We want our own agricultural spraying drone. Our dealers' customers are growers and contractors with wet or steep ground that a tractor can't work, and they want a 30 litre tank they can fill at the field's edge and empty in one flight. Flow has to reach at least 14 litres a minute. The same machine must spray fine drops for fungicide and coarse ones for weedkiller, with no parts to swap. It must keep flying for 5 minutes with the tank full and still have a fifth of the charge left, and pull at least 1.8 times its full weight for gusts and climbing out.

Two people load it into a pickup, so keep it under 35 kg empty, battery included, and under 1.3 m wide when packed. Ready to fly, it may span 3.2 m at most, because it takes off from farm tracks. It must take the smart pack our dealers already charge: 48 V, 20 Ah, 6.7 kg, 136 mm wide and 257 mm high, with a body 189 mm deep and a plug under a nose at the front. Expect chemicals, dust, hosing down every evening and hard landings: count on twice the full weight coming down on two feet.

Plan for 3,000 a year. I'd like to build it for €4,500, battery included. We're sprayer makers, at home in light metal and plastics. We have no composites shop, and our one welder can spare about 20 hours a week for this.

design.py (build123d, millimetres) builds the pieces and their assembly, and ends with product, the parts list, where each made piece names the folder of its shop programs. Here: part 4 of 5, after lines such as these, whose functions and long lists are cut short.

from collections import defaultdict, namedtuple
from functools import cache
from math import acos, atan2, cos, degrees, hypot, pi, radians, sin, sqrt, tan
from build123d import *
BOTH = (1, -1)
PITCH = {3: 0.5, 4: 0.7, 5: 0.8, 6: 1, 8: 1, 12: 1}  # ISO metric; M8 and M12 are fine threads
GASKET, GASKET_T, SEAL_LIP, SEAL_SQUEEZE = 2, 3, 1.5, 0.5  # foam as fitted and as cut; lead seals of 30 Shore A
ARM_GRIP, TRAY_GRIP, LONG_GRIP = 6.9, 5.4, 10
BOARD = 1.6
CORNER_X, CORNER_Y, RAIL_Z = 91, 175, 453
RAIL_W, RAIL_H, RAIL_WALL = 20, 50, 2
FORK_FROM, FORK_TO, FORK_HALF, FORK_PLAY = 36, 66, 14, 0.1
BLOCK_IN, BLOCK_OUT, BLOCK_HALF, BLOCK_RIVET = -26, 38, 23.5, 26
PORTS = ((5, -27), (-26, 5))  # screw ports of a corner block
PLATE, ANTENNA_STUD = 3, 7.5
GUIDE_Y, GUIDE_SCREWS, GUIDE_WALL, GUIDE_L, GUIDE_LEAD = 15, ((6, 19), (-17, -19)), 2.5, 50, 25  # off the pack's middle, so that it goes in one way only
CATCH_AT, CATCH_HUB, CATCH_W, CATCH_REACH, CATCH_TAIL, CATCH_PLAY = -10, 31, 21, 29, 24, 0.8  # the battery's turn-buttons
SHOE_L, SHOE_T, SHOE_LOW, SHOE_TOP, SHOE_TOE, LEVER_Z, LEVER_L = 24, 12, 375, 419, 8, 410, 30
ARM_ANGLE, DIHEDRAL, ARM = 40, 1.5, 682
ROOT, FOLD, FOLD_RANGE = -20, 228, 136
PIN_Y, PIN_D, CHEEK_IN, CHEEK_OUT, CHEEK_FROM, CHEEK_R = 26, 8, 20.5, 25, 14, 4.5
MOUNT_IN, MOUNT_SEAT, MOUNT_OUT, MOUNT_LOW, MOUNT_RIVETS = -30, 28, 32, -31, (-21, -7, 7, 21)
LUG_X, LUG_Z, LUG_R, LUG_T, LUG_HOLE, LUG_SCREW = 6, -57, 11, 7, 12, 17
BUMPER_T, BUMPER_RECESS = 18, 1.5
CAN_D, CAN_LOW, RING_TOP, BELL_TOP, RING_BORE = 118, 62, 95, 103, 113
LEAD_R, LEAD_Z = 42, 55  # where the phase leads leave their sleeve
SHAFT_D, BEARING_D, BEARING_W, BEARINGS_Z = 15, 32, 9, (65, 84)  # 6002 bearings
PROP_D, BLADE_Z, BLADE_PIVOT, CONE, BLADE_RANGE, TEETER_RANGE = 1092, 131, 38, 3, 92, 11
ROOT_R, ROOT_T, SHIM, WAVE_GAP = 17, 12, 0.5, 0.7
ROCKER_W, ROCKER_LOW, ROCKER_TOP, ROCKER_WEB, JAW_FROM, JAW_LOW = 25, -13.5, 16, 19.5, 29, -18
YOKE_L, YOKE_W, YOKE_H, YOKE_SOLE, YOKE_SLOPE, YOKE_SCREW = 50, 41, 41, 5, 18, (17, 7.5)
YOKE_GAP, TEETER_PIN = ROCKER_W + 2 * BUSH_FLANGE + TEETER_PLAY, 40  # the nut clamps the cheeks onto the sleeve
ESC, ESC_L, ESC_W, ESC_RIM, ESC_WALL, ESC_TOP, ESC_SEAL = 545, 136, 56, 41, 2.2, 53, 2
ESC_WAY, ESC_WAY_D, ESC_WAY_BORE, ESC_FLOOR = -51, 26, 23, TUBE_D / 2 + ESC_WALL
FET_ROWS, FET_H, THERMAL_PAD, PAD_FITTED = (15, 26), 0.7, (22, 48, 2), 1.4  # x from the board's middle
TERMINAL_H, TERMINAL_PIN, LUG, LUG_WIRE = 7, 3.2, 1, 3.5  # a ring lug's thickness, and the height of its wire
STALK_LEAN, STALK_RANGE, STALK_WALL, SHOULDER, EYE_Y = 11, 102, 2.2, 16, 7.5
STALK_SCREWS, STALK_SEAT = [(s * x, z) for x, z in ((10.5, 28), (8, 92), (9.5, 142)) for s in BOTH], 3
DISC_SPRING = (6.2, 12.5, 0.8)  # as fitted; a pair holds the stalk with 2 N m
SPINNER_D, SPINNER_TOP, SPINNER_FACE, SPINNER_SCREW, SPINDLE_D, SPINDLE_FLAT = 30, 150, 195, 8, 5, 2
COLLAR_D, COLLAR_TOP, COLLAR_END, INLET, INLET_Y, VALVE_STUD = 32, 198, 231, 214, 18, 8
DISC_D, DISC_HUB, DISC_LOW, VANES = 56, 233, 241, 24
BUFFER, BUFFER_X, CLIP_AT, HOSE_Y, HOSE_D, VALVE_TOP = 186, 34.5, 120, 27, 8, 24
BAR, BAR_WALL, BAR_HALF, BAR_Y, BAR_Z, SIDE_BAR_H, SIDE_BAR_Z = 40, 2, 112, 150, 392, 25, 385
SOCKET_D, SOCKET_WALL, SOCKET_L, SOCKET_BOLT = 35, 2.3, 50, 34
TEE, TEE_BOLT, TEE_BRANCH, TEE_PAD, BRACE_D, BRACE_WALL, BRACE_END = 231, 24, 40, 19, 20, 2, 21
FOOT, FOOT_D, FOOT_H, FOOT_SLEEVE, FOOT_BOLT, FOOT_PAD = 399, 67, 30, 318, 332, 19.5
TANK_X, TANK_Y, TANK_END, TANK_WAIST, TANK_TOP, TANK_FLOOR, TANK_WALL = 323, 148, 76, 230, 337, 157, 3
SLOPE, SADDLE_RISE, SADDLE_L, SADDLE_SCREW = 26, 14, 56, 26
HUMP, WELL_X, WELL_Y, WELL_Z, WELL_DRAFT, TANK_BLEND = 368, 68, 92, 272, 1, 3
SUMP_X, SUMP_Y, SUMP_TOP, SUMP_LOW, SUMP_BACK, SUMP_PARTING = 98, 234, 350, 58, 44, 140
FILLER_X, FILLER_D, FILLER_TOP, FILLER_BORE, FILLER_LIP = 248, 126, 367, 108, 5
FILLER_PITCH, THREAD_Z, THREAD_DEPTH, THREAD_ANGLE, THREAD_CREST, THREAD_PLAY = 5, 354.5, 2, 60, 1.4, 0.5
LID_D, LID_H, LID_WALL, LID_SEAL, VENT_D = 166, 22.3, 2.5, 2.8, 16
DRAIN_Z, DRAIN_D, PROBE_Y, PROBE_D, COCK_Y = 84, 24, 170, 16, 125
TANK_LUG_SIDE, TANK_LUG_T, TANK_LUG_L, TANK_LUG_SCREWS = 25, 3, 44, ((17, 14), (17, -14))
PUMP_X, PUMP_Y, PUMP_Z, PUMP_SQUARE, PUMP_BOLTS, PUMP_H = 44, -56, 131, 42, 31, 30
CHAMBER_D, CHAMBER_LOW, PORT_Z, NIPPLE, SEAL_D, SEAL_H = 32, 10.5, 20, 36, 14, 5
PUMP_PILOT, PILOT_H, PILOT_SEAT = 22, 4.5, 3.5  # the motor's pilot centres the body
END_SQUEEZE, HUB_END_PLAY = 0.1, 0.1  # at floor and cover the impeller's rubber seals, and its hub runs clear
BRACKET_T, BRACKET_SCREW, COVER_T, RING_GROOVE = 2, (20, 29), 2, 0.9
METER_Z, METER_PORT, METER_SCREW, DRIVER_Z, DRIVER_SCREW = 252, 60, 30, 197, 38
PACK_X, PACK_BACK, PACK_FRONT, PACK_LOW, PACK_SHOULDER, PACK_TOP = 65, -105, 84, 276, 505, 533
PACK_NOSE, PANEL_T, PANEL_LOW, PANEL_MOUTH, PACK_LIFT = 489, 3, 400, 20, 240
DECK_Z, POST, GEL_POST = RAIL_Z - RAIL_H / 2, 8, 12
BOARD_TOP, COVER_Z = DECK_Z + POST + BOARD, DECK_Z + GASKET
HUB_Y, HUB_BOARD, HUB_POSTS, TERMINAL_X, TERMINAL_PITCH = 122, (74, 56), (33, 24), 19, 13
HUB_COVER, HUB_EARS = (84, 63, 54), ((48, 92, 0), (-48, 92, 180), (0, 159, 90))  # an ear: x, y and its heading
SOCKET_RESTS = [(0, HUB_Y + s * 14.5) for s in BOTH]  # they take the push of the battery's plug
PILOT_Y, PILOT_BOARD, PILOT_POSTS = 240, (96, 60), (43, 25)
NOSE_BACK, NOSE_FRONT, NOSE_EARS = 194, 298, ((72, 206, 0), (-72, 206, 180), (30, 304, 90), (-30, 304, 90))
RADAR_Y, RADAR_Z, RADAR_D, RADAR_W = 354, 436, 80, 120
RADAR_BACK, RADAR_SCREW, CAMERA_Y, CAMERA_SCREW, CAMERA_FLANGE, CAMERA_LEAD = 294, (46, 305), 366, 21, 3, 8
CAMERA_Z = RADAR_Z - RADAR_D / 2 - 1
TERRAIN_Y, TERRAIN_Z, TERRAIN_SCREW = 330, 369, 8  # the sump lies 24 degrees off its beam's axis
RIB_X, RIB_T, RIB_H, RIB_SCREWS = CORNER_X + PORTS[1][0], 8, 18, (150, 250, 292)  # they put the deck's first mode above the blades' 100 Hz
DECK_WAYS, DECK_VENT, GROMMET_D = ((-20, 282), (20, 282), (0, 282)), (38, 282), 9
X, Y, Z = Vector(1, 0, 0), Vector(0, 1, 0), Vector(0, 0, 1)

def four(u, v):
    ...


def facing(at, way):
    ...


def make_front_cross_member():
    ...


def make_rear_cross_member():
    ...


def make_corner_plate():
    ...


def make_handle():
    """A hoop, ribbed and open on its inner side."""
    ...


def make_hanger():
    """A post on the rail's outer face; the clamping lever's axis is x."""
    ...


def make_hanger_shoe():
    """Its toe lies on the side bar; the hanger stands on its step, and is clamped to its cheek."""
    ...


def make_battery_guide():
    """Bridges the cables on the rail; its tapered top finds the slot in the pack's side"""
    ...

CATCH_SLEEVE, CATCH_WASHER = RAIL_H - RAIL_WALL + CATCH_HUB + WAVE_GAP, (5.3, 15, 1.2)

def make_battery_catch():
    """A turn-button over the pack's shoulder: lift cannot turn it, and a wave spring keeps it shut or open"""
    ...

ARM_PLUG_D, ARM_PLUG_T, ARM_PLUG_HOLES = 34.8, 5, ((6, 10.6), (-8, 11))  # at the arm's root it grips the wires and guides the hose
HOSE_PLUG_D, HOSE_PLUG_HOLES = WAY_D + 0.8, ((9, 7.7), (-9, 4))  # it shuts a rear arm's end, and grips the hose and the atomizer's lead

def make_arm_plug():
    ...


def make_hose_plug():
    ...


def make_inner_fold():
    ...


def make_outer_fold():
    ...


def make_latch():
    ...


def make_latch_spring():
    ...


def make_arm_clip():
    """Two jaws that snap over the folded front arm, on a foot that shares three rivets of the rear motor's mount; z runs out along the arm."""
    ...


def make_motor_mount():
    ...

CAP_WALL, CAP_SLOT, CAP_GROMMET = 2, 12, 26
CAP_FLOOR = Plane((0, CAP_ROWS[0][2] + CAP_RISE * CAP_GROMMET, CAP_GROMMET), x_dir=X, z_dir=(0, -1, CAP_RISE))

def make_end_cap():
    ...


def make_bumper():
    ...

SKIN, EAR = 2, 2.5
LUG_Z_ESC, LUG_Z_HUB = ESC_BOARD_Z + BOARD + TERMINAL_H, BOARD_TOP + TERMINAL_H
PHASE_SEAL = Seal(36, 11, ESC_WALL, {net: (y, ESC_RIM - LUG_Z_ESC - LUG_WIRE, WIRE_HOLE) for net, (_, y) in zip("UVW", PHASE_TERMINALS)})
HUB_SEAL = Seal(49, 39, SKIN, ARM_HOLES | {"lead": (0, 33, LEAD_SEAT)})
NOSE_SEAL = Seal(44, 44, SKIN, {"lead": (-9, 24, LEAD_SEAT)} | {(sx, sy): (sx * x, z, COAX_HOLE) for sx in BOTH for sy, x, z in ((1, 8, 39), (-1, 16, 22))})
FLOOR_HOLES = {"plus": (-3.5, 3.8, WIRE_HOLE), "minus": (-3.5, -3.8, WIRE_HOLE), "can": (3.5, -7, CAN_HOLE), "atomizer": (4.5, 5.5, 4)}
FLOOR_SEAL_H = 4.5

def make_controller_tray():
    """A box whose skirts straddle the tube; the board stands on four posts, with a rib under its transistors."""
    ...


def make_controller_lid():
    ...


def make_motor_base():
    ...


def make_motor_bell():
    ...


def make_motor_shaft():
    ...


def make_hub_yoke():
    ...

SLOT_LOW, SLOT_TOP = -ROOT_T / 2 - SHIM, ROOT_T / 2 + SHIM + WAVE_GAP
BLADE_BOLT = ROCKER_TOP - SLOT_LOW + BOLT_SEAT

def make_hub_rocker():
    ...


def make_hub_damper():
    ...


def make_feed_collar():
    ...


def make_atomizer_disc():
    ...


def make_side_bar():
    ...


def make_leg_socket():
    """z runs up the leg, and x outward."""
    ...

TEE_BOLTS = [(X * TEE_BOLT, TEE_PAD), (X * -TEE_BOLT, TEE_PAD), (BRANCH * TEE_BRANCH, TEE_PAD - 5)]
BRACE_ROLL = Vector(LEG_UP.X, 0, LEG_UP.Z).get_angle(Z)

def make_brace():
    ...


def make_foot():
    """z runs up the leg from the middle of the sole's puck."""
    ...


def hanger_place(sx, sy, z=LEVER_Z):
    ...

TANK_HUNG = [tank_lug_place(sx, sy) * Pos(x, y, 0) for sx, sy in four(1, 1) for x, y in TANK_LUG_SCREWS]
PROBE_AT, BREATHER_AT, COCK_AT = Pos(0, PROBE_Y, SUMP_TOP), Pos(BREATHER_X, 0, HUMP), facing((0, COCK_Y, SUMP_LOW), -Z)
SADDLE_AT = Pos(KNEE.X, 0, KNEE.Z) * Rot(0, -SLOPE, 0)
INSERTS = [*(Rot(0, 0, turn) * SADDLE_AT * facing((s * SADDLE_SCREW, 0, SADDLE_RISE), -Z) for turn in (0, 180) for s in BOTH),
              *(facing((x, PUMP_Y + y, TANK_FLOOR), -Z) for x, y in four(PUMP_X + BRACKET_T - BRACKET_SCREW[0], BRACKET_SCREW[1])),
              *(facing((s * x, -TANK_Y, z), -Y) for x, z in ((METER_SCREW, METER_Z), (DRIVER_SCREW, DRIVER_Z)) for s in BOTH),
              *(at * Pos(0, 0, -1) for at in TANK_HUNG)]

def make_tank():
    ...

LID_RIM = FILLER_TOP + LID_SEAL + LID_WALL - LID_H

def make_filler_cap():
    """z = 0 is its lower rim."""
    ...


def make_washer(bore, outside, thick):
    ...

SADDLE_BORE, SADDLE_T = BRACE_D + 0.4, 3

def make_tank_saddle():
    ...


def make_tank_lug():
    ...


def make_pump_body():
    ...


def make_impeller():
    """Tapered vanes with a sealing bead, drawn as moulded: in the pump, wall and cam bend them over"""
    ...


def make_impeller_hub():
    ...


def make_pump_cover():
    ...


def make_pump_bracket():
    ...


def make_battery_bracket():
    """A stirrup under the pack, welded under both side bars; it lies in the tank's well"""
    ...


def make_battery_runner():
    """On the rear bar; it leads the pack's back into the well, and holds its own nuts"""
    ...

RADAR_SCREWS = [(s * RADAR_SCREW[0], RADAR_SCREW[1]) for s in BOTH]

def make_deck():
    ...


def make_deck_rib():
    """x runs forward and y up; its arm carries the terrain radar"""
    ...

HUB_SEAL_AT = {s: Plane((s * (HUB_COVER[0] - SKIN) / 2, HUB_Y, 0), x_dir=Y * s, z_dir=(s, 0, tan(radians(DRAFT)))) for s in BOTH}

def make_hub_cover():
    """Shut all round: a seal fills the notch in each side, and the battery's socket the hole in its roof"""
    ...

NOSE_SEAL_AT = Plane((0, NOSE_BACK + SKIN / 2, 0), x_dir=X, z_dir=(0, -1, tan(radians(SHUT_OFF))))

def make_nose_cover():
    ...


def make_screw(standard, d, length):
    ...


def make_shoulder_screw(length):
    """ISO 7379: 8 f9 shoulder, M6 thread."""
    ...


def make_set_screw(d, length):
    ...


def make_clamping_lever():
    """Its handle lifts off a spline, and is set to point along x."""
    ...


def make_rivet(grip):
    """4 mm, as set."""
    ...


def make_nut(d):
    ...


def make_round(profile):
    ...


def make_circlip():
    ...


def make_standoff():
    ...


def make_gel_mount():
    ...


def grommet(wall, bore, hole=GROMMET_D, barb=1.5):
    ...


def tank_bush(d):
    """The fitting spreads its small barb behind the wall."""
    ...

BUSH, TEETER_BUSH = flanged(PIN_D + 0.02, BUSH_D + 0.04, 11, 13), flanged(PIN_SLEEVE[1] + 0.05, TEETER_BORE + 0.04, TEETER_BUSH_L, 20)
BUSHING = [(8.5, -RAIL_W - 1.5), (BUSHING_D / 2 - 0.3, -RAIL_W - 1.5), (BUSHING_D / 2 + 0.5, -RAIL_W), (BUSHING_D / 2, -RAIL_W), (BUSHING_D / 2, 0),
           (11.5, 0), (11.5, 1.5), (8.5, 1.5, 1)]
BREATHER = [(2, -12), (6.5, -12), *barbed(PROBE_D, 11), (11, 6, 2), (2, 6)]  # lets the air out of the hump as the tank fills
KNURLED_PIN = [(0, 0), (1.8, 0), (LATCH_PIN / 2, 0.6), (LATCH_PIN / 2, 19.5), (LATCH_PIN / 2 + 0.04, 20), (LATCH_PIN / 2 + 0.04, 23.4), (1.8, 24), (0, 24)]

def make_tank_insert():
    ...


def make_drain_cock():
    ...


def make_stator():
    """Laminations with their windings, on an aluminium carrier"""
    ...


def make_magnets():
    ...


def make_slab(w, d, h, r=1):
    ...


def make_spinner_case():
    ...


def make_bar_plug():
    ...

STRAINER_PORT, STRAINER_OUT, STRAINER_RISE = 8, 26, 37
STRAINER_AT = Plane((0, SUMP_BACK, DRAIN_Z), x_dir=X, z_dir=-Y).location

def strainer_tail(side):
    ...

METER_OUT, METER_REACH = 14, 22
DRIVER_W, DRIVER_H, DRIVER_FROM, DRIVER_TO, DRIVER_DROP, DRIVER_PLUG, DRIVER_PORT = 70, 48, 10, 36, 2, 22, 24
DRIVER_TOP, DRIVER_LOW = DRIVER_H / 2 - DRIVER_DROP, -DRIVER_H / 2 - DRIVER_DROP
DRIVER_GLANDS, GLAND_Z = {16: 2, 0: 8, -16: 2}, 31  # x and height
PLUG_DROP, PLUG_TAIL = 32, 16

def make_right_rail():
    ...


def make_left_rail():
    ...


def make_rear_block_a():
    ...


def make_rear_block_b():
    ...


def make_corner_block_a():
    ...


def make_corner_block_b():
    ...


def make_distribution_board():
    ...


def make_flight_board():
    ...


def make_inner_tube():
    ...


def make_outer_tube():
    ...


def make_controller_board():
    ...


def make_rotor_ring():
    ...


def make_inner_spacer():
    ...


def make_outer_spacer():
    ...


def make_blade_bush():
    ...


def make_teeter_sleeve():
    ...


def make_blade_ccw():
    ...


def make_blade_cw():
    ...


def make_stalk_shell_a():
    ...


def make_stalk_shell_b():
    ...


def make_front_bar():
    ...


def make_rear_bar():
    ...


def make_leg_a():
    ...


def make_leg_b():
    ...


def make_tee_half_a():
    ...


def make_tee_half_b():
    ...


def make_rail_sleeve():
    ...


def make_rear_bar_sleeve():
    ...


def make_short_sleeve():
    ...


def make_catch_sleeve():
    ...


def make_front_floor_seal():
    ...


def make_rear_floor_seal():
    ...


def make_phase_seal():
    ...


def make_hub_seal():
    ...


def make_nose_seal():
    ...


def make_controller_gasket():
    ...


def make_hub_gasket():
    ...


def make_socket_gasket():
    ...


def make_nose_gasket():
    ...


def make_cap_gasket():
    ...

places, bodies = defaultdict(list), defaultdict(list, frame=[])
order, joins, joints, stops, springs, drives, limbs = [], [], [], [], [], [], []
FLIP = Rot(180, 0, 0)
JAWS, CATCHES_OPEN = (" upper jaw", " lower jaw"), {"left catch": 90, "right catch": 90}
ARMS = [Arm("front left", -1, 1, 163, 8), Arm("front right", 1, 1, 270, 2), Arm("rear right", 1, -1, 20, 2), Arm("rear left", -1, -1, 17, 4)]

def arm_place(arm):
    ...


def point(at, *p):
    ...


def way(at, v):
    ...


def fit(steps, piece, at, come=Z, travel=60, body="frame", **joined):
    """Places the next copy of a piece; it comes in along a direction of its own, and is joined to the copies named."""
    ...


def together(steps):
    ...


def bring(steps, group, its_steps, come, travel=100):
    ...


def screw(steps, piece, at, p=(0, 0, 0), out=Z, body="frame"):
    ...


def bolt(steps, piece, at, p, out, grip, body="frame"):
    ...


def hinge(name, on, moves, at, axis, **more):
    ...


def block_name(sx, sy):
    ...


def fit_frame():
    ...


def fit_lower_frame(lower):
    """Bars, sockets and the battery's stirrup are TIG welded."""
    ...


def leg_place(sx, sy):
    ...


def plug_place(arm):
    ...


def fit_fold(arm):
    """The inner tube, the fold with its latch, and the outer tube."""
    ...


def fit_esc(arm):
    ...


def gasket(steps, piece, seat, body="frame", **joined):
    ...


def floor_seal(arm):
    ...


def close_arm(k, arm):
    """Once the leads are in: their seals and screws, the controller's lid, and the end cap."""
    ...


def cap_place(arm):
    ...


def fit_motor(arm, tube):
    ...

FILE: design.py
def fit_propeller(arm, at):
    rotor, hub, steps = arm.name + " rotor", arm.name + " hub", []
    yoke = fit(order, "Hub yoke", at * Pos(0, 0, BELL_TOP), body=rotor)
    for x, y in four(*YOKE_SCREW):
        screw(order, "Cap screw M5x12", at, (x, y, BELL_TOP + YOKE_SOLE), body=rotor)
    damper = fit(order, "Hub damper", at * Pos(0, 0, BELL_TOP + YOKE_SOLE), body=rotor, glue=yoke)
    rock = at * Pos(0, 0, BLADE_Z) * Rot(0, -arm.teeter, 0)
    rocker = fit(steps, "Hub rocker", rock, body=hub)
    for s in BOTH:
        fit(steps, "Teeter bush", rock * facing((0, s * ROCKER_W / 2, 0), Y * s), Z, 15, hub, press=rocker)
    fit(steps, "Teeter sleeve", at * facing((0, -YOKE_GAP / 2, BLADE_Z), Y), -Z, 30, rotor)
    for k in (1, 2):
        pivot, name = rock * Rot(0, 0, 180 * (k - 1)) * Pos(BLADE_PIVOT, 0, 0), f"{arm.name} blade {k}"
        root = []  # the ends of the bush centre the washers and the spring
        hand = "CCW" if arm.sx != arm.sy else "CW"
        blade = fit(root, "Blade " + hand, pivot, body=name)
        fit(root, "Blade bush", pivot * Pos(0, 0, SLOT_LOW + 0.05), -Z, 20, name, press=blade)
        fit(root, "Blade washer", pivot * Pos(0, 0, SLOT_LOW), -Z, 10, hub)
        washer = fit(root, "Blade washer", pivot * Pos(0, 0, ROOT_T / 2), Z, 10, hub)
        fit(root, "Blade spring", pivot * Pos(0, 0, ROOT_T / 2 + SHIM), Z, 10, hub)
        bring(steps, name, root, way(pivot, X), 40)
        fit(steps, "Blade bolt", pivot * Pos(0, 0, ROCKER_TOP), Z, 40, hub)
        hinge(name, hub, name, pivot, Z, range=[-BLADE_RANGE, BLADE_RANGE], holds_by=[washer, blade])
    bring(order, arm.name + " propeller", steps, way(at, Z), 50)
    pin = at * facing((0, YOKE_W / 2, BLADE_Z), Y)
    fit(order, "Teeter pin", pin, body=rotor)
    fit(order, "Washer M6", pin * FLIP * Pos(0, 0, YOKE_W), Z, 15, rotor)
    fit(order, "Nut M6", pin * FLIP * Pos(0, 0, YOKE_W + 1.6), Z, 15, rotor)
    hinge(arm.name + " teeter", rotor, hub, rock, -Y, range=[-TEETER_RANGE - arm.teeter, TEETER_RANGE - arm.teeter], holds_by=[damper, rocker])
    joints.insert(-2, joints.pop())


def stalk_place(arm):
    return arm_place(arm) * Pos(ARM + LUG_X, 0, LUG_Z) * Rot(0, -STALK_LEAN, 0)


def feed_place(arm):
    """The hose lies behind the stalk."""
    return stalk_place(arm) * Rot(0, 0, 90 + 90 * arm.sx)


def fit_atomizer(arm):
    at, body, disc, head = stalk_place(arm), arm.name + " stalk", arm.name + " disc", []
    fed = feed_place(arm)
    case = fit(head, "Atomizer motor", fed, body=body)
    spindle = fit(head, "Atomizer spindle", fed, body=disc)
    together(head)
    fit(head, "Feed collar", fed, -Z, 70, body)
    for s in BOTH:
        screw(head, "Screw M3x8", fed, (s * SPINNER_SCREW, 0, -COLLAR_TOP), -Z, body)
    shell = fit(order, "Stalk shell B", at, -Y, 30, body)
    bring(order, arm.name + " atomizer", head, way(at, Y), 60)
    other = fit(order, "Stalk shell A", at, Y, 30, body)
    for x, z in STALK_SCREWS:
        screw(order, "Tapping screw 2.9x9.5", at, (x, STALK_SEAT, -z), Y, body)
    screw(order, "Screw M6x30", at, (0, -arm.sx * EYE_Y, 0), Y * -arm.sx, body)
    nut_side = at * facing((0, arm.sx * EYE_Y, 0), Y * arm.sx)
    for piece, z in (("Washer M6", 0), ("Disc spring", 1.6), ("Disc spring", 1.6 + DISC_SPRING[2]), ("Nut M6", 1.6 + 2 * DISC_SPRING[2])):
        fit(order, piece, nut_side * Pos(0, 0, z), Z, 20, body)
    fit(order, "Anti-drip valve", fed * Pos(0, INLET_Y, -INLET), Y, 20, body)
    fit(order, "Atomizer disc", fed, -Z, 30, disc)
    fit(order, "Nut M4", fed * Pos(0, 0, -DISC_LOW) * FLIP, Z, 12, disc)
    fit(order, "Hose clip", fed * Pos(0, 0, -CLIP_AT), Y, 40, body, clamp=shell if arm.sx > 0 else other)
    hinge(body, arm.name + " arm", body, at, Y, range=[0, STALK_RANGE], holds_by=[shell, f"Motor mount-{ARMS.index(arm) + 1}"])
    hinge(disc, body, disc, at * Pos(0, 0, -SPINNER_FACE), Z)
    drives.append({"joint": disc, "by": [case, spindle], "rated": 0.09, "peak": 0.18, "speed": 16000 * 6, "brake": False})


def fit_bumper(arm):
    at = arm_place(arm) * Pos(ARM + LUG_X, 0, LUG_Z)
    fit(order, "Bumper", at, -Z, 60, arm.name + " arm")
    screw(order, "Screw M4x12", at, (0, BUMPER_T / 2, LUG_SCREW), Y, arm.name + " arm")


def pump_place(side):
    return Plane((side * PUMP_X, PUMP_Y, PUMP_Z), x_dir=-Z if side > 0 else Y, z_dir=X * side).location


def on_tank_back(z):
    return Plane((0, -TANK_Y - 1, z), x_dir=X, z_dir=-Y).location


def fit_pump(side, tank):
    at, name, steps = pump_place(side) * Pos(0, 0, BRACKET_T), ("right" if side > 0 else "left") + " pump", []
    case = fit(steps, "Pump motor", pump_place(side))
    spindle = fit(steps, "Pump spindle", pump_place(side), body=name)
    together(steps)
    bracket = Plane((side * (PUMP_X + BRACKET_T), PUMP_Y, TANK_FLOOR - 1), x_dir=-Z, z_dir=X * -side).location
    fit(steps, "Pump bracket", bracket, -Z, 70)
    wet, vanes = [], []
    body = fit(wet, "Pump body", at)
    fit(wet, "Pump seal", at * Pos(0, 0, PILOT_SEAT), -Z, 20, press=body)
    bring(steps, name + " head", wet, way(at, Z), 40)
    seat = at * Pos(0, 0, CHAMBER_LOW + HUB_END_PLAY)
    hub = fit(vanes, "Impeller hub", seat, body=name)
    fit(vanes, "Impeller", seat, Z, 30, name, overmould=hub)
    bring(steps, name + " impeller", vanes, way(at, Z), 30)
    fit(steps, "Pump O-ring", at * Pos(0, 0, PUMP_H - RING_GROOVE / 2), Z, 10)
    fit(steps, "Pump cover", at * Pos(0, 0, PUMP_H), Z, 10)
    for x, y in four(PUMP_BOLTS / 2, PUMP_BOLTS / 2):
        screw(steps, "Cap screw M3x40", at, (x, y, PUMP_H + COVER_T))
    bring(tank, name, steps, -Z, 120)
    for s in BOTH:
        screw(tank, "Screw M5x12", bracket, (BRACKET_T, s * BRACKET_SCREW[1], BRACKET_SCREW[0]), X)
    hinge(name, "frame", name, at, Z)
    drives.append({"joint": name, "by": [case, spindle], "rated": 0.25, "peak": 0.5, "speed": 4000 * 6, "brake": False})


def fit_tank(lower):
    steps, legs = [], {}
    tank = fit(steps, "Tank", Pos())
    for at in INSERTS:
        fit(steps, "Tank insert", at, Z, 20, press=tank)
    for piece, bush, at, travel in (("Strainer", "Outlet bush", STRAINER_AT, 70), ("Level probe", "Tank bush", PROBE_AT, 300), ("Breather", "Tank bush", BREATHER_AT, 30),
                                    ("Drain cock", "Tank bush", COCK_AT, 20)):
        seal = fit(steps, bush, at * Pos(0, 0, -TANK_WALL), Z, 10, snap=tank)
        fit(steps, piece, at, Z, travel, snap=seal)
    for side in BOTH:
        fit_pump(side, steps)
    for piece, z, x in (("Flow meter", METER_Z, METER_SCREW), ("Pump driver", DRIVER_Z, DRIVER_SCREW)):
        fit(steps, piece, on_tank_back(z))
        for s in BOTH:
            screw(steps, "Screw M5x12", on_tank_back(z), (s * x, 0, 3))
    for s in BOTH:
        fit(steps, "Pump plug", on_tank_back(DRIVER_Z) * Plane((s * DRIVER_PLUG, DRIVER_LOW, DRIVER_PORT), x_dir=-Z, z_dir=-Y).location, Z, 20)
    for turn in (0, 180):
        at = Rot(0, 0, turn) * SADDLE_AT
        fit(steps, "Tank saddle", at, -Z)
        for s in BOTH:
            screw(steps, "Screw M5x12", at, (s * SADDLE_SCREW, 0, SADDLE_RISE - 1 - SADDLE_T), -Z)
        fit(steps, "Brace", at * Rot(0, SLOPE - BRACE_ROLL, 0), -Y, 450)
        screw(steps, "Tapping screw 3.5x9.5", at, (0, 0, -13), -Z)
    for sx, sy in four(1, 1):
        at = leg_place(sx, sy)
        legs[sx, sy] = fit(lower, "Leg " + "AB"[sx != sy], at, -Z)
        bolt(lower, "Screw M5x45", at, (0, -sx * sy * SOCKET_D / 2, -SOCKET_BOLT), Y * (-sx * sy), SOCKET_D)
    bring(lower, "tank", steps, -Z, 400)
    for at in TANK_HUNG:
        screw(lower, "Screw M5x12", at, (0, 0, TANK_LUG_T))
    for sx, sy in four(1, 1):
        at = leg_place(sx, sy)
        up = Vector(way(at, Z))
        tee = Plane(point(at, 0, 0, -TEE), x_dir=up, z_dir=up.cross(Y * -sy)).location
        fit(lower, "Tee half A", tee, Z, 25)
        fit(lower, "Tee half B", tee, -Z, 25)
        for p, high in TEE_BOLTS:
            bolt(lower, "Screw M4x45" if high == TEE_PAD else "Screw M4x35", tee, p + Z * (sx * sy * high), Z * (sx * sy), 2 * high)
        fit(lower, "Foot", at * Pos(0, 0, -FOOT), -Z, 100, press=legs[sx, sy])
        bolt(lower, "Screw M4x45", at, (0, -sx * sy * FOOT_PAD, -FOOT_BOLT), Y * (-sx * sy), 2 * FOOT_PAD)


def fit_payload():
    """Lower frame, tank and legs are built as one, and clamped to the hangers by four levers."""
    lower = []
    fit_lower_frame(lower)
    fit_tank(lower)
    bring(order, "lower frame", lower, -Z)
    for sx, sy in four(1, 1):
        fit(order, "Clamping lever", hanger_place(sx, sy) * Plane((SHOE_T, 0, 0), x_dir=Y * sx, z_dir=X).location, Z, SHOE_T + 2)
    for s, name in ((1, "right cap"), (-1, "left cap")):
        at, steps = Pos(s * FILLER_X, 0, LID_RIM), []
        cap = fit(steps, "Filler cap", at, body=name)
        fit(steps, "Cap gasket", at * Pos(0, 0, LID_H - LID_WALL) * FLIP, Z, 30, name, press=cap)
        fit(steps, "Vent valve", at * Pos(0, 0, LID_H), Z, 20, name, snap=cap)
        bring(order, name, steps, Z, 30)
        order[-1] |= {"lead": FILLER_PITCH, "at": list(at.position)}
        joints.append({"name": name, "type": "screw", "on": "frame", "moves": name, "at": list(at.position), "axis": [0, 0, 1], "pitch": FILLER_PITCH, "range": [0, 900], "comes_out": True})


def fit_avionics():
    for arm in ARMS:
        at = Pos(arm.sx * CORNER_X, arm.sy * CORNER_Y, RAIL_Z + RAIL_H / 2) * Rot(0, 0, 90 - 90 * arm.sy)
        steps = []
        fit(steps, "Corner plate", at if arm.sx == arm.sy else at * Pos(0, 0, PLATE) * Rot(0, 180, 0))
        fit(steps, "Radio antenna" if arm.sy > 0 else "RTK antenna", at * Pos(0, 0, PLATE), Z, 20)
        fit(steps, "Antenna nut", at * FLIP, Z, 10)
        bring(order, arm.name + " antenna", steps, Z, 40)
        for u, v in PORTS:
            screw(order, "Screw M4x12", at, (arm.sx * arm.sy * u, v, PLATE))
    fit(order, "Radar", Pos(0, RADAR_Y, RADAR_Z), Y, 80)
    for x, y in RADAR_SCREWS:
        screw(order, "Screw M4x8", Pos(), (x, y, DECK_Z))
    fit(order, "Terrain radar", Pos(0, TERRAIN_Y, TERRAIN_Z), -Z, 30)
    for x, y in four(RIB_X + RIB_T / 2, TERRAIN_SCREW):
        screw(order, "Screw M4x16", Pos(), (x, TERRAIN_Y + y, TERRAIN_Z), X * x)
    fit(order, "Camera", Pos(0, CAMERA_Y, CAMERA_Z) * Rot(0, 180, 0))
    for s in BOTH:
        screw(order, "Screw M3x6", Pos(), (s * CAMERA_SCREW, CAMERA_Y, CAMERA_Z - CAMERA_FLANGE), -Z)
    for piece in ("Hub gasket", "Nose gasket"):
        gasket(order, piece, Pos(0, 0, DECK_Z), glue="Deck-1")  # self-adhesive
    hub = []
    board = fit(hub, "Distribution board", Pos(0, HUB_Y, DECK_Z + POST))
    fit(hub, "Battery socket", Pos(0, HUB_Y, BOARD_TOP), solder=board)
    for k, (x, y) in enumerate(TERMINALS):
        lugs[ARMS[k // 2]].append(fit(hub, "Terminal", Pos(x, y, BOARD_TOP), solder=board))
    for x, y in SOCKET_RESTS:
        fit(order, "Socket rest", Pos(x, y, DECK_Z), Z, 10)
    for middle, posts, post, high in ((HUB_Y, HUB_POSTS, "Standoff", POST), (PILOT_Y, PILOT_POSTS, "Gel mount", GEL_POST)):
        for x, y in four(*posts):
            fit(order, post, Pos(x, middle + y, DECK_Z), Z, 10)
        if middle == HUB_Y:
            bring(order, "hub", hub, Z)
        else:
            fit(order, "Flight board", Pos(0, PILOT_Y, DECK_Z + high))
        for x, y in four(*posts):
            screw(order, "Screw M3x6", Pos(), (x, middle + y, DECK_Z + high + BOARD))


def close_up():
    seat = Pos(0, 0, COVER_Z)
    for x, y in TERMINALS:
        screw(order, "Screw M4x6", Pos(), (x, y, LUG_Z_HUB + LUG))
    for piece, plane in (*(("Hub seal", HUB_SEAL_AT[s]) for s in BOTH), ("Nose seal", NOSE_SEAL_AT)):
        fit(order, piece, seat * plane.location, Y, 60)
    for piece, (x, y) in (*(("Deck grommet", at) for at in DECK_WAYS), ("Vent plug", DECK_VENT)):
        fit(order, piece, Pos(x, y, DECK_Z - PLATE), Z, 20, snap="Deck-1")
    gasket(order, "Socket gasket", seat * Pos(0, HUB_Y, HUB_COVER[2] - SKIN - GASKET))
    for piece, its_ears in (("Hub cover", HUB_EARS), ("Nose cover", NOSE_EARS)):
        fit(order, piece, seat, Z, 120)
        for x, y, _ in its_ears:
            screw(order, "Screw M3x8", seat, (x, y, EAR))
    pack = fit(order, "Battery", Pos(0, 0, PACK_LOW), Z, 320, "battery")
    for s, name in ((1, "right catch"), (-1, "left catch")):
        at, top = Pos(s * CORNER_X, CATCH_AT, RAIL_Z + RAIL_H / 2) * Rot(0, 0, 90 + 90 * s), CATCH_HUB + WAVE_GAP
        catch = fit(order, "Battery catch", at, body=name)
        order[-1] = {"put": [catch], "path": [[0, 0, 40.3], [s * 80, 0, 0]]}  # in through the handle
        spring = fit(order, "Catch spring", at * Pos(0, 0, CATCH_HUB), Z, 15)
        fit(order, "Catch washer", at * Pos(0, 0, top), Z, 15)
        fit(order, "Nut M5", at * Pos(0, 0, top + CATCH_WASHER[2]), Z, 12)
        hinge(name, "frame", name, at, Z * s, holds_by=[spring, catch])
    joints.append({"name": "battery", "type": "slide", "on": "frame", "moves": "battery", "at": [0, GUIDE_Y, RAIL_Z], "axis": [0, 0, 1], "range": [0, PACK_LIFT], "holds_by": "hand",
                   "comes_out": True, "after": CATCHES_OPEN})
    stops.append({"joint": "battery", "at": 0, "between": [pack, "Battery bracket-1"]})


TERMINALS = [(arm.sx * TERMINAL_X, HUB_Y + arm.sy * k * TERMINAL_PITCH) for arm in ARMS for k in (0.5, 1.5)]  # plus, then minus
lugs = defaultdict(list)  # an arm's terminals: plus, minus, U, V and W on its controller, then plus and minus in the hub
fit_frame()
bells = []
for arm in ARMS:
    bells.append(fit_motor(arm, fit_fold(arm)))
    fit_esc(arm)
    (fit_bumper if arm.sy > 0 else fit_atomizer)(arm)
fit_payload()
fit_avionics()
WIRED_AFTER = order[-1]["put"][0]  # leads and hoses are drawn in while controllers, covers and the arms' ends are open
for number, arm in enumerate(ARMS):
    close_arm(number, arm)
close_up()
for arm, bell_place in zip(ARMS, bells):
    fit_propeller(arm, bell_place)


# Wiring and hoses
# 48 V, 175 A in hover: the battery, through its own fuse and power switch (which stops every drive), to the distribution board.
#   41 A to each controller board (105 A for seconds). Its bridge gives one rotor 59 A (48 A rms a phase) at 65% duty, and at most 118 A, held by its shunts;
#   a 4 A fuse on the rear ones feeds the atomizer and its built-in driver, 3.1 A over two pins a pole.
#   7 A fuse to the pump driver, which runs both pumps and gives 5 V to the flow meter and the level probe.
#   2 A fuse to the flight board: 12 V, 0.9 A for radars and camera; a converter of its own gives 5 V, and from it 3.3 V, to the autopilot.
# One CAN bus (500 kbit/s, 120 ohms at hub and flight board) joins flight board, battery, controllers, pump driver and radars.
# The battery reports charge, current and temperature on it, and the flight board also measures its voltage. The motors have no brakes or encoders.
# Sleeves are blocked with hot-melt where they pass a seal

harnesses = []
CAN = [("CANH", "white"), ("CANL", "blue"), ("GND", "black")]
BAY_X, WORLD, RAILS = CORNER_X - RAIL_W / 2, Pos(), {1: "Right rail-1", -1: "Left rail-1"}


def end(on, by, at, p, out, row=None, **more):
    return {"on": on, "by": by, "at": point(at, *p), "out": way(at, out), **({"row": way(at, row)} if row else {}), **more}


def port(board, ref, **more):
    return {"board": board, "ref": ref, **more}


def tie(to, at, along):
    return {"tie": to, "at": list(at), "along": list(along)}


def breakout(at, p, along):
    return {"at": point(at, *p), "along": way(at, along)}


def place_of(copy):
    piece, _, number = copy.rpartition("-")
    return places[piece][int(number) - 1]


def sealed(copy, hole, z=0):
    """A lead in its hole of a seal, which is closed round it."""
    return {"by": copy, "after": copy, **breakout(place_of(copy), (*hole[:2], z), Z)}


def ring_lug(terminal, out):
    return end(terminal, "ring M4", place_of(terminal), (0, 0, TERMINAL_H), out, Z)


def through_floor(arm, name):
    return sealed(f"{floor_seal(arm)}-{ARMS.index(arm) % 2 + 1}", FLOOR_HOLES[name], (1 - FLOOR_SEAL_H) / 2)


def through_hub(side, name):
    return sealed(f"Hub seal-{1 + (side < 0)}", HUB_SEAL.holes[name])


def harness(name, ends, runs, holds=None, **cores):
    harnesses.append({"name": name.capitalize(), "after": WIRED_AFTER, "ends": ends, "holds": holds or {}, "runs": runs, **cores})


def lead(name, a, b, via, size, amps, nets, holds=None, **more):
    """Wires in one sleeve, from pin to like pin; the first two nets carry the supply."""
    colours = dict(zip(dict.fromkeys(nets), ("red", "black", "white", "blue")))
    wires = [[net, f"a.{k + 1}", f"b.{k + 1}", f"{size} {colours[net]}", amps if colours[net] in ("red", "black") or net == "W" else 0.05] for k, net in enumerate(nets)]
    harness(name, {"a": a, "b": b}, [{"via": ["a", *via, "b"], "cover": "sleeve"}], holds, wires=wires, **more)


def line(name, kind, d, a, b, via, holds=None, **run):
    harness(name, {"a": a, "b": b}, [{"via": ["a", *via, "b"], **run}], holds, cables=[{"kind": kind, "d": d, "from": "a", "to": "b"}])


def wire_arm(k, arm):
    at, s, names = arm_place(arm), arm.sx, ("plus", "minus", "can")
    ends = {"hub plus": ring_lug(lugs[arm][5], X * s), "hub minus": ring_lug(lugs[arm][6], X * s), "hub can": port("Distribution board-1", f"J{k + 12}", keyed="any socket serves: one bus"),
            "arm plus": ring_lug(lugs[arm][0], -X), "arm minus": ring_lug(lugs[arm][1], -X), "arm can": port(f"Controller board-{k + 1}", "J6")}
    holds = {"tube": breakout(at, (ESC + ESC_WAY - 45, 0, 2), X), **{"wall " + name: through_hub(s, (name, s * arm.sy)) for name in names},
             **{"floor " + name: through_floor(arm, name) for name in names}}
    plug = {"by": f"Arm plug-{k + 1}", **breakout(plug_place(arm), (0, ARM_PLUG_HOLES[0][0], ARM_PLUG_T / 2), Z)}
    through = [517 if arm.sy > 0 else 533, *[point(at, x, 0, 3) for x in (FOLD / 2, FOLD, FOLD + 120)]]
    if arm.sy > 0:
        holds["root"] = plug
        tails, trunk = (49, 41, 45), through
    else:
        holds |= {"plug": plug} | {name: tie(RAILS[s], (s * (BAY_X - 5.2), y, RAIL_Z - 2), -Y) for name, y in (("root", 58), ("rail", -62))}
        tails, trunk = (77, 65, 75), [120.4, "rail", 108, [s * 62, -128, RAIL_Z + 2], "plug", *through]
    runs = [{"via": ["root", *trunk, "tube"], "cover": "braid"}]
    for name, inside, tail, rise, arch in zip(names, (10.7, 10.7, 7.4), tails, (54, 54, 60), (29, 29, 33)):
        runs += [["hub " + name, inside, "wall " + name, tail, "root"], ["tube", rise, "floor " + name, arch, "arm " + name]]
    harness(arm.name + " arm", ends, runs, holds, wires=[["+48V", "hub plus.1", "arm plus.1", "AWG10 red silicone", 41], ["GND", "hub minus.1", "arm minus.1", "AWG10 black silicone", 41]],
            cables=[{"kind": "3x0.14 screened twisted PTFE cable", "d": 2.5, "from": "hub can", "to": "arm can", "cores": [[net, str(n), str(n), colour, 0.05] for n, (net, colour) in enumerate(CAN, 1)]}])
    for net, terminal, y in zip("UVW", lugs[arm][2:], (5.5, 0, -5.5)):
        harness(f"{arm.name} phase {net}", {"lug": ring_lug(terminal, X), "coil": end(f"Stator-{k + 1}", "lead", at, (ARM - LEAD_R, y, LEAD_Z), -Z)},
                [["lug", 5.4, "seal", 42 if y else 39, "coil"]], {"seal": sealed(f"Phase seal-{k + 1}", PHASE_SEAL.holes[net])}, wires=[[net, "lug.1", "coil.1", "AWG10 black silicone", 48]])

def wire_antenna(k, arm):
    s, top = arm.sx, RAIL_Z + RAIL_H / 2
    foot = Pos(s * CORNER_X, arm.sy * CORNER_Y, top + PLATE + 5)
    holds = {"seal": sealed("Nose seal-1", NOSE_SEAL.holes[s, arm.sy])}
    if arm.sy > 0:
        aerial = end(f"Radio antenna-{k + 1}", "lead", foot, (-s * 14, 0, 0), X * -s)
        holds["tape"] = {"by": "tape", "on": "Front cross member-1", "at": [s * 44, CORNER_Y + 5, top + 1], "along": [-s, 0, 0]}
        via = [36, "tape", 48, [s * 20, CORNER_Y + 12, top - 3], "seal", 75 if s > 0 else 70]
    else:
        aerial = end(f"RTK antenna-{k - 1}", "lead", foot, (-s * 10, 10, 0), (-s, 1, 0))
        holds |= {name: {"by": "tape", "on": RAILS[s], "at": [s * (BAY_X - 1), y, RAIL_Z + 8], "along": [0, 1, 0]} for name, y in (("rear", -84), ("middle", -20), ("front", 84))}
        holds["fork"] = {"by": "tape", "on": block_name(s, 1), "at": [s * 44, CORNER_Y - FORK_HALF - 1, RAIL_Z + 4], "along": [-s, 0, 0]}
        via = [95, [s * 68, -130, RAIL_Z + 28], "rear", 65, "middle", 105, "front", 95, [s * 68, 130, RAIL_Z + 10], "fork", 70, [s * 22, CORNER_Y - 17, RAIL_Z], [s * 15, CORNER_Y - 8, RAIL_Z], "seal", 32]
    line(arm.name + " antenna", "coax 1.13", 1.13, aerial, port("Flight board-1", f"J{k + 2}", exit=[0.7 if arm.sy > 0 else -s * 0.7, -0.7, 0], keyed="by length"), via, holds, cover="shrink")


def wire_atomizer(k, arm):
    at, stalk, s, n = arm_place(arm), stalk_place(arm), arm.sx, k - 1
    fed, cap = feed_place(arm), ARM + MOUNT_OUT
    hose_hole, lead_hole = (sealed(f"Hose plug-{n}", (0, y), ARM_PLUG_T / 2) for y, _ in HOSE_PLUG_HOLES)
    lead(arm.name + " atomizer", port(f"Controller board-{k + 1}", "J7"), end(f"Atomizer motor-{n}", "lead", stalk, (0, 0, -SPINNER_TOP), Z, Y),
         [45, "floor", 226, point(at, ESC + 20, s * 8, 4), "plug", 226, point(at, cap + 4.5, 0, -23), point(at, cap - 4, -s * 6, -37),
          point(fed, 0, 14, -SHOULDER), point(stalk, 0, 0, -70)], "AWG24 silicone", 1.6, ("AUX", "AUX", "GND", "GND", "PWM"),
         {"floor": through_floor(arm, "atomizer"), "plug": lead_hole}, after=f"@{arm.name} atomizer")
    line(arm.name + " spray hose", "black PU hose 8x6", HOSE_D, end("Flow meter-1", "fitting", on_tank_back(METER_Z), (s * METER_PORT, METER_REACH, METER_OUT), Y),
         end(f"Anti-drip valve-{n}", "fitting", fed, (0, HOSE_Y, VALVE_TOP - INLET), Z),
         [1015, [s * 34, -135, 330], [s * 12, -116, BAR_Z], [s * 22, -120, RAIL_Z - 6], *[point(at, BLOCK_IN + x, 0, ARM_PLUG_HOLES[1][0]) for x in (-6, 12)],
          *[point(at, x, -s * 6, -8) for x in (FOLD / 2, FOLD)], point(at, ESC + ESC_WAY - 30, 0, -11),
          point(at, ESC + 50, -s * 6, -8), "plug", 46.5, "grommet", 200, point(stalk, 10, -s * (HOSE_Y - 3), -12), "clip", 70],
         {"plug": hose_hole, "grommet": {"by": f"Hose grommet-{n}", **breakout(cap_place(arm) * CAP_FLOOR.location, (0, 0, -CAP_WALL / 2), (0, -0.1, 1))},
          "clip": {"by": f"Hose clip-{n}", **breakout(fed, (0, HOSE_Y, -CLIP_AT), -Z)}})


def wire_payload():
    driver, meter = on_tank_back(DRIVER_Z), on_tank_back(METER_Z)

    def gland(x):
        return end("Pump driver-1", "lead", driver, (x, DRIVER_TOP + DRIVER_GLANDS[x], GLAND_Z), Y, X)

    def along_bar(s):
        holds = {name: tie(f"Side bar-{1 + (s < 0)}", (s * (BAY_X - 2.5), y, SIDE_BAR_Z + 8), -Y) for name, y in (("front", 50), ("rear", -60))}
        return ["front", 111, "rear", 275, [s * 73, -106, SIDE_BAR_Z + 6], [s * 50, -113, 340], [s * 16, -135, 305], [s * 16, -184, METER_Z + 10]], holds

    via, holds = along_bar(1)
    lead("payload", port("Distribution board-1", "J3"), gland(16), [54, [18, 106, RAIL_Z + 12], "seal", 130, [62, 108, RAIL_Z + 8], [73, 96, DECK_Z + 4], [74, 76, BAR_Z + 10], *via],
         "AWG20 PTFE", 4.4, ("PAYLOAD", "GND", "CANH", "CANL"), holds | {"seal": through_hub(1, "lead")})
    via, holds = along_bar(-1)
    lead("level probe", end("Level probe-1", "lead", WORLD, (-15, PROBE_Y, SUMP_TOP + 6), -X, Y), gland(-16), [45, "bar", 135, [-76, 120, HUMP + 4], *via],
         "AWG26", 0.05, ("+5V", "GND", "LEVEL"), holds | {"bar": tie("Front bar-1", (-52, BAR_Y + 6, BAR_Z - BAR / 2 - 1.5), -X)})
    lead("flow meter", end("Flow meter-1", "lead", meter, (0, 0, 22), Z, X), gland(0), [38], "AWG26", 0.1, ("+5V", "GND", "FLOW_L", "FLOW_R"))
    for n, (s, side) in enumerate(((1, "right"), (-1, "left")), 1):
        head = Pos(s * (PUMP_X + BRACKET_T + PORT_Z), PUMP_Y, PUMP_Z)
        lead(side + " pump", end("Pump driver-1", "M12 3", driver, (s * DRIVER_PLUG, DRIVER_LOW - PLUG_DROP, DRIVER_PORT - PLUG_TAIL), -Z, drawn=f"Pump plug-{n}", keyed="by length"),
             end(f"Pump motor-{n}", "lead", WORLD, (s * DRIVER_PLUG, PUMP_Y - 20, PUMP_Z), -Y, X), [84], "AWG22", 2.2, "UVW")
        line(side + " suction hose", "black rubber hose 10x7", 10, end("Strainer-1", "fitting", STRAINER_AT, strainer_tail(s) * STRAINER_OUT + Z * STRAINER_PORT, strainer_tail(s)),
             end(f"Pump body-{n}", "fitting", head, Y * NIPPLE, Y), [87])  # these hoses sit on barbs under ear clamps
        line(side + " pressure hose", "black rubber hose 10x7", 10, end(f"Pump body-{n}", "fitting", head, Z * -NIPPLE, -Z),
             end("Flow meter-1", "fitting", meter, (s * METER_PORT, -METER_REACH, METER_OUT), -Y), [310, *[[s * METER_PORT, y, z] for y, z in ((-100, 56), (-170, 92), (-198, 160))]])


def wire_nose():
    pilot, bus = "Flight board-1", ("GND", "CANH", "CANL")
    lead("avionics", port("Distribution board-1", "J2"), port(pilot, "J1"),
         [60, [-18, 140, RAIL_Z + 8], "hub", 120, [-51, 138, RAIL_Z + 8], [-42, 156, RAIL_Z - 2], [-16, 157, RAIL_Z - 3], [-9, CORNER_Y - 8, RAIL_Z], "nose", 28],
         "AWG24", 0.4, ("AVIONICS>+48V", *bus), {"hub": through_hub(-1, "lead"), "nose": sealed("Nose seal-1", NOSE_SEAL.holes["lead"])})
    sensors = (("Radar", RADAR_BACK, DECK_Z - 17, 24, 0.5, bus), ("Terrain radar", TERRAIN_Y - 18, TERRAIN_Z, 90, 0.5, bus),
               ("Camera", CAMERA_Y - 8, CAMERA_Z - CAMERA_LEAD, 108, 0.2, ("GND", "CAM_TX", "CAM_RX")))
    for n, (name, face, z, length, amps, nets) in enumerate(sensors):
        x, y = DECK_WAYS[n]
        lead(name, port(pilot, f"J{n + 6}", keyed="by length"), end(name + "-1", "lead", WORLD, (x, face, z), -Y, X), [39, "deck", length, [x, y + 3, z + 4]], "AWG26", amps, ("+12V", *nets),
             {"deck": sealed(f"Deck grommet-{n + 1}", (0, 0), PLATE / 2)})


for number, arm in enumerate(ARMS):
    wire_arm(number, arm)
    wire_antenna(number, arm)
    if arm.sy < 0:
        wire_atomizer(number, arm)
wire_payload()
wire_nose()

ALU, STRONG, SHEET, DIE_CAST = "aluminium 6061-T6", "aluminium 7075-T6", "aluminium 5052-H32", "aluminium A380"
STAINLESS, NYLON, ACETAL, EPDM = "stainless steel 304", "PA6-GF30", "acetal (POM)", "rubber EPDM"
BLACK, ANODISED, GREY, BRIGHT = "#1f2023 paint", "#1f2023 black anodised", "#333436 dark grey anodised", "#b4b5b2 natural anodised"
PLASTIC, RUBBER, MASK = "#242527 plastic", "black rubber", "green plastic"
MADE = {
    "Right rail": (ALU, ANODISED),
    "Left rail": (ALU, ANODISED),
    "Front cross member": (ALU, ANODISED),
    "Rear cross member": (DIE_CAST, BLACK),
    "Corner block A": (ALU, ANODISED),
    "Corner block B": (ALU, ANODISED),
    "Rear block A": (ALU, ANODISED),
    "Rear block B": (ALU, ANODISED),
    "Corner plate": (SHEET, ANODISED),
    "Handle": (NYLON, PLASTIC),
    "Hanger": (ALU, BRIGHT),
    "Hanger shoe": (ALU, BRIGHT),
    "Battery runner": (NYLON, PLASTIC),
    "Battery guide": (NYLON, PLASTIC),
    "Battery catch": (NYLON, PLASTIC),
    "Catch sleeve": (STAINLESS, "stainless steel"),
    "Battery bracket": (SHEET, BLACK),
    "Deck": (SHEET, ANODISED),
    "Deck rib": (SHEET, ANODISED),
    "Hub cover": ("ASA", PLASTIC),
    "Nose cover": ("ASA", PLASTIC),
    "Hub gasket": ("foam", RUBBER),  # closed-cell EPDM sponge
    "Socket gasket": ("foam", RUBBER),  # closed-cell EPDM sponge
    "Nose gasket": ("foam", RUBBER),  # closed-cell EPDM sponge
    "Hub seal": (EPDM, RUBBER),
    "Nose seal": (EPDM, RUBBER),
    "Distribution board": ("FR4", MASK),  # it is also conformally coated against spray
    "Flight board": ("FR4", MASK),  # it is also conformally coated against spray
    "Inner tube": (ALU, ANODISED),
    "Outer tube": (ALU, ANODISED),
    "Arm plug": (EPDM, RUBBER),
    "Hose plug": (EPDM, RUBBER),
    "Inner fold": (STRONG, ANODISED),
    "Outer fold": (STRONG, ANODISED),
    "Latch": (STRONG, "#b3281e red anodised"),
    "Latch spring": (STAINLESS, "stainless steel"),
    "Arm clip": (ACETAL, PLASTIC),  # black, UV-stabilised
    "Motor mount": (DIE_CAST, BLACK),
    "End cap": ("ASA", PLASTIC),
    "Bumper": ("TPU", PLASTIC),
    "Controller tray": (NYLON, PLASTIC),
    "Controller lid": (DIE_CAST, BLACK),
    "Controller gasket": ("foam", RUBBER),  # closed-cell EPDM sponge
    "Front floor seal": (EPDM, RUBBER),
    "Rear floor seal": (EPDM, RUBBER),
    "Phase seal": (EPDM, RUBBER),
    "Controller board": ("FR4", MASK),  # it is also conformally coated against spray
    "Motor base": (DIE_CAST, BLACK),
    "Motor bell": (DIE_CAST, BLACK),
    "Rotor ring": ("mild steel S235", "#3d3e3e paint"),
    "Motor shaft": ("stainless steel 420", "stainless steel"),
    "Inner spacer": (ALU, "aluminium"),
    "Outer spacer": (ALU, "aluminium"),
    "Hub yoke": (ALU, GREY),
    "Hub rocker": (STRONG, GREY),
    "Teeter sleeve": ("stainless steel 420", "stainless steel"),
    "Hub damper": (EPDM, RUBBER),
    "Blade CCW": (NYLON, PLASTIC),
    "Blade CW": (NYLON, PLASTIC),
    "Blade bush": ("stainless steel 303", "stainless steel"),
    "Stalk shell A": (NYLON, PLASTIC),
    "Stalk shell B": (NYLON, PLASTIC),
    "Feed collar": (DIE_CAST, BLACK),
    "Atomizer disc": (ACETAL, "dark grey plastic"),
    "Front bar": (ALU, BLACK),
    "Rear bar": (ALU, BLACK),
    "Side bar": (ALU, BLACK),
    "Leg socket": (ALU, BLACK),
    "Leg A": (ALU, GREY),
    "Leg B": (ALU, GREY),
    "Tee half A": (NYLON, PLASTIC),
    "Tee half B": (NYLON, PLASTIC),
    "Rail sleeve": (STAINLESS, "stainless steel"),
    "Rear bar sleeve": (STAINLESS, "stainless steel"),
    "Short sleeve": (STAINLESS, "stainless steel"),
    "Brace": (ALU, GREY),
    "Foot": (EPDM, RUBBER),
    "Tank": ("HDPE", "#dde2e0 plastic"),
    "Filler cap": ("PP", "#55524a plastic"),
    "Cap gasket": ("foam", RUBBER),  # soft closed-cell NBR sponge, 60 N at its 30% squeeze
    "Tank lug": (ALU, ANODISED),
    "Tank saddle": (ALU, ANODISED),
    "Pump body": ("PP-GF30", PLASTIC),
    "Impeller": ("rubber NBR", RUBBER),
    "Impeller hub": ("sintered stainless steel", "stainless steel"),
    "Pump cover": (STAINLESS, "blackened steel"),
    "Pump bracket": (SHEET, ANODISED),
}


def thread(d, start, run, male=False, pitch=None):
    return {"male": male, "d": d, "pitch": pitch or PITCH[d], "from": list(start), "to": list(Vector(start) + run)}


def standard(name):
    return {"bought": name, "material": STAINLESS, "finish": "stainless steel"}


def unit(name, material, finish, grams, **more):
    return {"bought": name, "material": material, "finish": finish, "grams": grams, **more}


def both_sides(pair, names, value):
    return {f"{pair} {side}{name}": value for side in ("left", "right") for name in names}


def copies(name, piece):
    return [at * piece for at in places[name]]


if __name__ == "__main__":
    assembly = Compound(children=[
        *copies("Right rail", make_right_rail()),  # Right rail
        *copies("Left rail", make_left_rail()),  # Left rail
        *copies("Front cross member", make_front_cross_member()),  # Front cross member
        *copies("Rear cross member", make_rear_cross_member()),  # Rear cross member
        *copies("Corner block A", make_corner_block_a()),  # Corner block A
        *copies("Corner block B", make_corner_block_b()),  # Corner block B
        *copies("Rear block A", make_rear_block_a()),  # Rear block A
        *copies("Rear block B", make_rear_block_b()),  # Rear block B
        *copies("Corner plate", make_corner_plate()),  # Corner plate
        *copies("Handle", make_handle()),  # Handle
        *copies("Hanger", make_hanger()),  # Hanger
        *copies("Hanger shoe", make_hanger_shoe()),  # Hanger shoe
        *copies("Battery runner", make_battery_runner()),  # Battery runner
        *copies("Battery guide", make_battery_guide()),  # Battery guide
        *copies("Battery catch", make_battery_catch()),  # Battery catch
        *copies("Catch sleeve", make_catch_sleeve()),  # Catch sleeve
        *copies("Battery bracket", make_battery_bracket()),  # Battery bracket
        *copies("Deck", make_deck()),  # Deck
        *copies("Deck rib", make_deck_rib()),  # Deck rib
        *copies("Hub cover", make_hub_cover()),  # Hub cover
        *copies("Nose cover", make_nose_cover()),  # Nose cover
        *copies("Hub gasket", make_hub_gasket()),  # Hub gasket
        *copies("Socket gasket", make_socket_gasket()),  # Socket gasket
        *copies("Nose gasket", make_nose_gasket()),  # Nose gasket
        *copies("Hub seal", make_hub_seal()),  # Hub seal
        *copies("Nose seal", make_nose_seal()),  # Nose seal
        *copies("Distribution board", make_distribution_board()),  # Distribution board
        *copies("Flight board", make_flight_board()),  # Flight board
        *copies("Inner tube", make_inner_tube()),  # Inner tube
        *copies("Outer tube", make_outer_tube()),  # Outer tube
        *copies("Arm plug", make_arm_plug()),  # Arm plug
        *copies("Hose plug", make_hose_plug()),  # Hose plug
        *copies("Inner fold", make_inner_fold()),  # Inner fold
        *copies("Outer fold", make_outer_fold()),  # Outer fold
        *copies("Latch", make_latch()),  # Latch
        *copies("Latch spring", make_latch_spring()),  # Latch spring
        *copies("Arm clip", make_arm_clip()),  # Arm clip
        *copies("Motor mount", make_motor_mount()),  # Motor mount
        *copies("End cap", make_end_cap()),  # End cap
        *copies("Bumper", make_bumper()),  # Bumper
        *copies("Controller tray", make_controller_tray()),  # Controller tray
        *copies("Controller lid", make_controller_lid()),  # Controller lid
        *copies("Controller gasket", make_controller_gasket()),  # Controller gasket
        *copies("Front floor seal", make_front_floor_seal()),  # Front floor seal
        *copies("Rear floor seal", make_rear_floor_seal()),  # Rear floor seal
        *copies("Phase seal", make_phase_seal()),  # Phase seal
        *copies("Controller board", make_controller_board()),  # Controller board
        *copies("Motor base", make_motor_base()),  # Motor base
        *copies("Motor bell", make_motor_bell()),  # Motor bell
        *copies("Rotor ring", make_rotor_ring()),  # Rotor ring
        *copies("Motor shaft", make_motor_shaft()),  # Motor shaft
        *copies("Inner spacer", make_inner_spacer()),  # Inner spacer
        *copies("Outer spacer", make_outer_spacer()),  # Outer spacer
        *copies("Hub yoke", make_hub_yoke()),  # Hub yoke
        *copies("Hub rocker", make_hub_rocker()),  # Hub rocker
        *copies("Teeter sleeve", make_teeter_sleeve()),  # Teeter sleeve
        *copies("Hub damper", make_hub_damper()),  # Hub damper
        *copies("Blade CCW", make_blade_ccw()),  # Blade CCW
        *copies("Blade CW", make_blade_cw()),  # Blade CW
        *copies("Blade bush", make_blade_bush()),  # Blade bush
        *copies("Stalk shell A", make_stalk_shell_a()),  # Stalk shell A
        *copies("Stalk shell B", make_stalk_shell_b()),  # Stalk shell B
        *copies("Feed collar", make_feed_collar()),  # Feed collar
        *copies("Atomizer disc", make_atomizer_disc()),  # Atomizer disc
        *copies("Front bar", make_front_bar()),  # Front bar
        *copies("Rear bar", make_rear_bar()),  # Rear bar
        *copies("Side bar", make_side_bar()),  # Side bar
        *copies("Leg socket", make_leg_socket()),  # Leg socket
        *copies("Leg A", make_leg_a()),  # Leg A
        *copies("Leg B", make_leg_b()),  # Leg B
        *copies("Tee half A", make_tee_half_a()),  # Tee half A
        *copies("Tee half B", make_tee_half_b()),  # Tee half B
        *copies("Rail sleeve", make_rail_sleeve()),  # Rail sleeve
        *copies("Rear bar sleeve", make_rear_bar_sleeve()),  # Rear bar sleeve
        *copies("Short sleeve", make_short_sleeve()),  # Short sleeve
        *copies("Brace", make_brace()),  # Brace
        *copies("Foot", make_foot()),  # Foot
        *copies("Tank", make_tank()),  # Tank
        *copies("Filler cap", make_filler_cap()),  # Filler cap
        *copies("Cap gasket", make_cap_gasket()),  # Cap gasket
        *copies("Tank lug", make_tank_lug()),  # Tank lug
        *copies("Tank saddle", make_tank_saddle()),  # Tank saddle
        *copies("Pump body", make_pump_body()),  # Pump body
        *copies("Impeller", make_impeller()),  # Impeller
        *copies("Impeller hub", make_impeller_hub()),  # Impeller hub
        *copies("Pump cover", make_pump_cover()),  # Pump cover
        *copies("Pump bracket", make_pump_bracket()),  # Pump bracket
        *copies("Screw M3x6", make_screw("ISO7380", 3, 6)),  # Screw M3x6
        *copies("Screw M3x8", make_screw("ISO7380", 3, 8)),  # Screw M3x8
        *copies("Screw M4x6", make_screw("ISO7380", 4, 6)),  # Screw M4x6
        *copies("Screw M4x8", make_screw("ISO7380", 4, 8)),  # Screw M4x8
        *copies("Screw M4x12", make_screw("ISO7380", 4, 12)),  # Screw M4x12
        *copies("Screw M4x16", make_screw("ISO7380", 4, 16)),  # Screw M4x16
        *copies("Screw M4x30", make_screw("ISO7380", 4, 30)),  # Screw M4x30
        *copies("Screw M4x35", make_screw("ISO7380", 4, 35)),  # Screw M4x35
        *copies("Screw M4x45", make_screw("ISO7380", 4, 45)),  # Screw M4x45
        *copies("Screw M5x12", make_screw("ISO7380", 5, 12)),  # Screw M5x12
        *copies("Screw M5x40", make_screw("ISO7380", 5, 40)),  # Screw M5x40
        *copies("Screw M5x45", make_screw("ISO7380", 5, 45)),  # Screw M5x45
        *copies("Screw M5x50", make_screw("ISO7380", 5, 50)),  # Screw M5x50
        *copies("Screw M5x60", make_screw("ISO7380", 5, 60)),  # Screw M5x60
        *copies("Screw M6x30", make_screw("ISO7380", 6, 30)),  # Screw M6x30
        *copies("Screw M6x35", make_screw("ISO7380", 6, 35)),  # Screw M6x35
        *copies("Cap screw M3x40", make_screw("ISO4762", 3, 40)),  # Cap screw M3x40
        *copies("Cap screw M5x12", make_screw("ISO4762", 5, 12)),  # Cap screw M5x12
        *copies("Cap screw M5x90", make_screw("ISO4762", 5, 90)),  # Cap screw M5x90
        *copies("Cap screw M6x12", make_screw("ISO4762", 6, 12)),  # Cap screw M6x12
        *copies("Cap screw M6x16", make_screw("ISO4762", 6, 16)),  # Cap screw M6x16
        *copies("Tapping screw 2.9x9.5", make_screw("TAPPING", 2.9, 9.5)),  # Tapping screw 2.9x9.5
        *copies("Tapping screw 3.5x9.5", make_screw("TAPPING", 3.5, 9.5)),  # Tapping screw 3.5x9.5
        *copies("Set screw M6x8", make_set_screw(6, 8)),  # Set screw M6x8
        *copies("Clamping lever", make_clamping_lever()),  # Clamping lever
        *copies("Arm rivet", make_rivet(ARM_GRIP)),  # Arm rivet
        *copies("Tray rivet", make_rivet(TRAY_GRIP)),  # Tray rivet
        *copies("Long rivet", make_rivet(LONG_GRIP)),  # Long rivet
        *copies("Antenna nut", make_nut(8)),  # Antenna nut
        *copies("Nut M4", make_nut(4)),  # Nut M4
        *copies("Nut M5", make_nut(5)),  # Nut M5
        *copies("Nut M6", make_nut(6)),  # Nut M6
        *copies("Washer M6", make_washer(6.4, 12, 1.6)),  # Washer M6
        *copies("Disc spring", make_washer(*DISC_SPRING)),  # Disc spring
        *copies("Blade spring", make_washer(12.4, 22, WAVE_GAP)),  # Blade spring
        *copies("Catch spring", make_washer(8.4, 15, WAVE_GAP)),  # Catch spring
        *copies("Latch pin", make_round(KNURLED_PIN)),  # Latch pin
        *copies("Bearing inner ring", make_washer(SHAFT_D, 20.4, BEARING_W)),  # Bearing inner ring
        *copies("Bearing outer ring", make_washer(21, BEARING_D, BEARING_W)),  # Bearing outer ring
        *copies("Pump O-ring", Solid.make_torus(18.1, 0.6)),  # Pump O-ring
        *copies("Fold pin", make_shoulder_screw(2 * CHEEK_OUT)),  # Fold pin
        *copies("Teeter pin", make_shoulder_screw(TEETER_PIN)),  # Teeter pin
        *copies("Blade bolt", make_shoulder_screw(BLADE_BOLT)),  # Blade bolt
        *copies("Shaft washer", make_washer(6.4, 18, 1.6)),  # Shaft washer
        *copies("Catch washer", make_washer(*CATCH_WASHER)),  # Catch washer
        *copies("Circlip", make_circlip()),  # Circlip
        *copies("Blade washer", make_washer(12.2, 24, SHIM)),  # Blade washer
        *copies("Fold bush", make_round(BUSH)),  # Fold bush
        *copies("Teeter bush", make_round(TEETER_BUSH)),  # Teeter bush
        *copies("Tank insert", make_tank_insert()),  # Tank insert
        *copies("Standoff", make_standoff()),  # Standoff
        *copies("Gel mount", make_gel_mount()),  # Gel mount
        *copies("Socket rest", make_standoff()),  # Socket rest
        *copies("Outlet bush", make_round(tank_bush(DRAIN_D))),  # Outlet bush
        *copies("Tank bush", make_round(tank_bush(PROBE_D))),  # Tank bush
        *copies("Breather", make_round(BREATHER)),  # Breather
        *copies("Drain cock", make_drain_cock()),  # Drain cock
        *copies("Deck grommet", make_round(grommet(PLATE, 2.8, barb=0.7))),  # Deck grommet
        *copies("Vent plug", make_round(grommet(PLATE, 0, barb=0.7))),  # Vent plug
        *copies("Hose grommet", make_round(grommet(CAP_WALL, HOSE_D, CAP_SLOT))),  # Hose grommet
        *copies("Cable bushing", make_round(BUSHING)),  # Cable bushing
        *copies("Bar plug", make_bar_plug()),  # Bar plug
        *copies("Thermal pad", make_slab(*THERMAL_PAD)),  # Thermal pad
        *copies("Stator", make_stator()),  # Stator
        *copies("Magnets", make_magnets()),  # Magnets
        *copies("Atomizer motor", make_spinner_case()),  # Atomizer motor
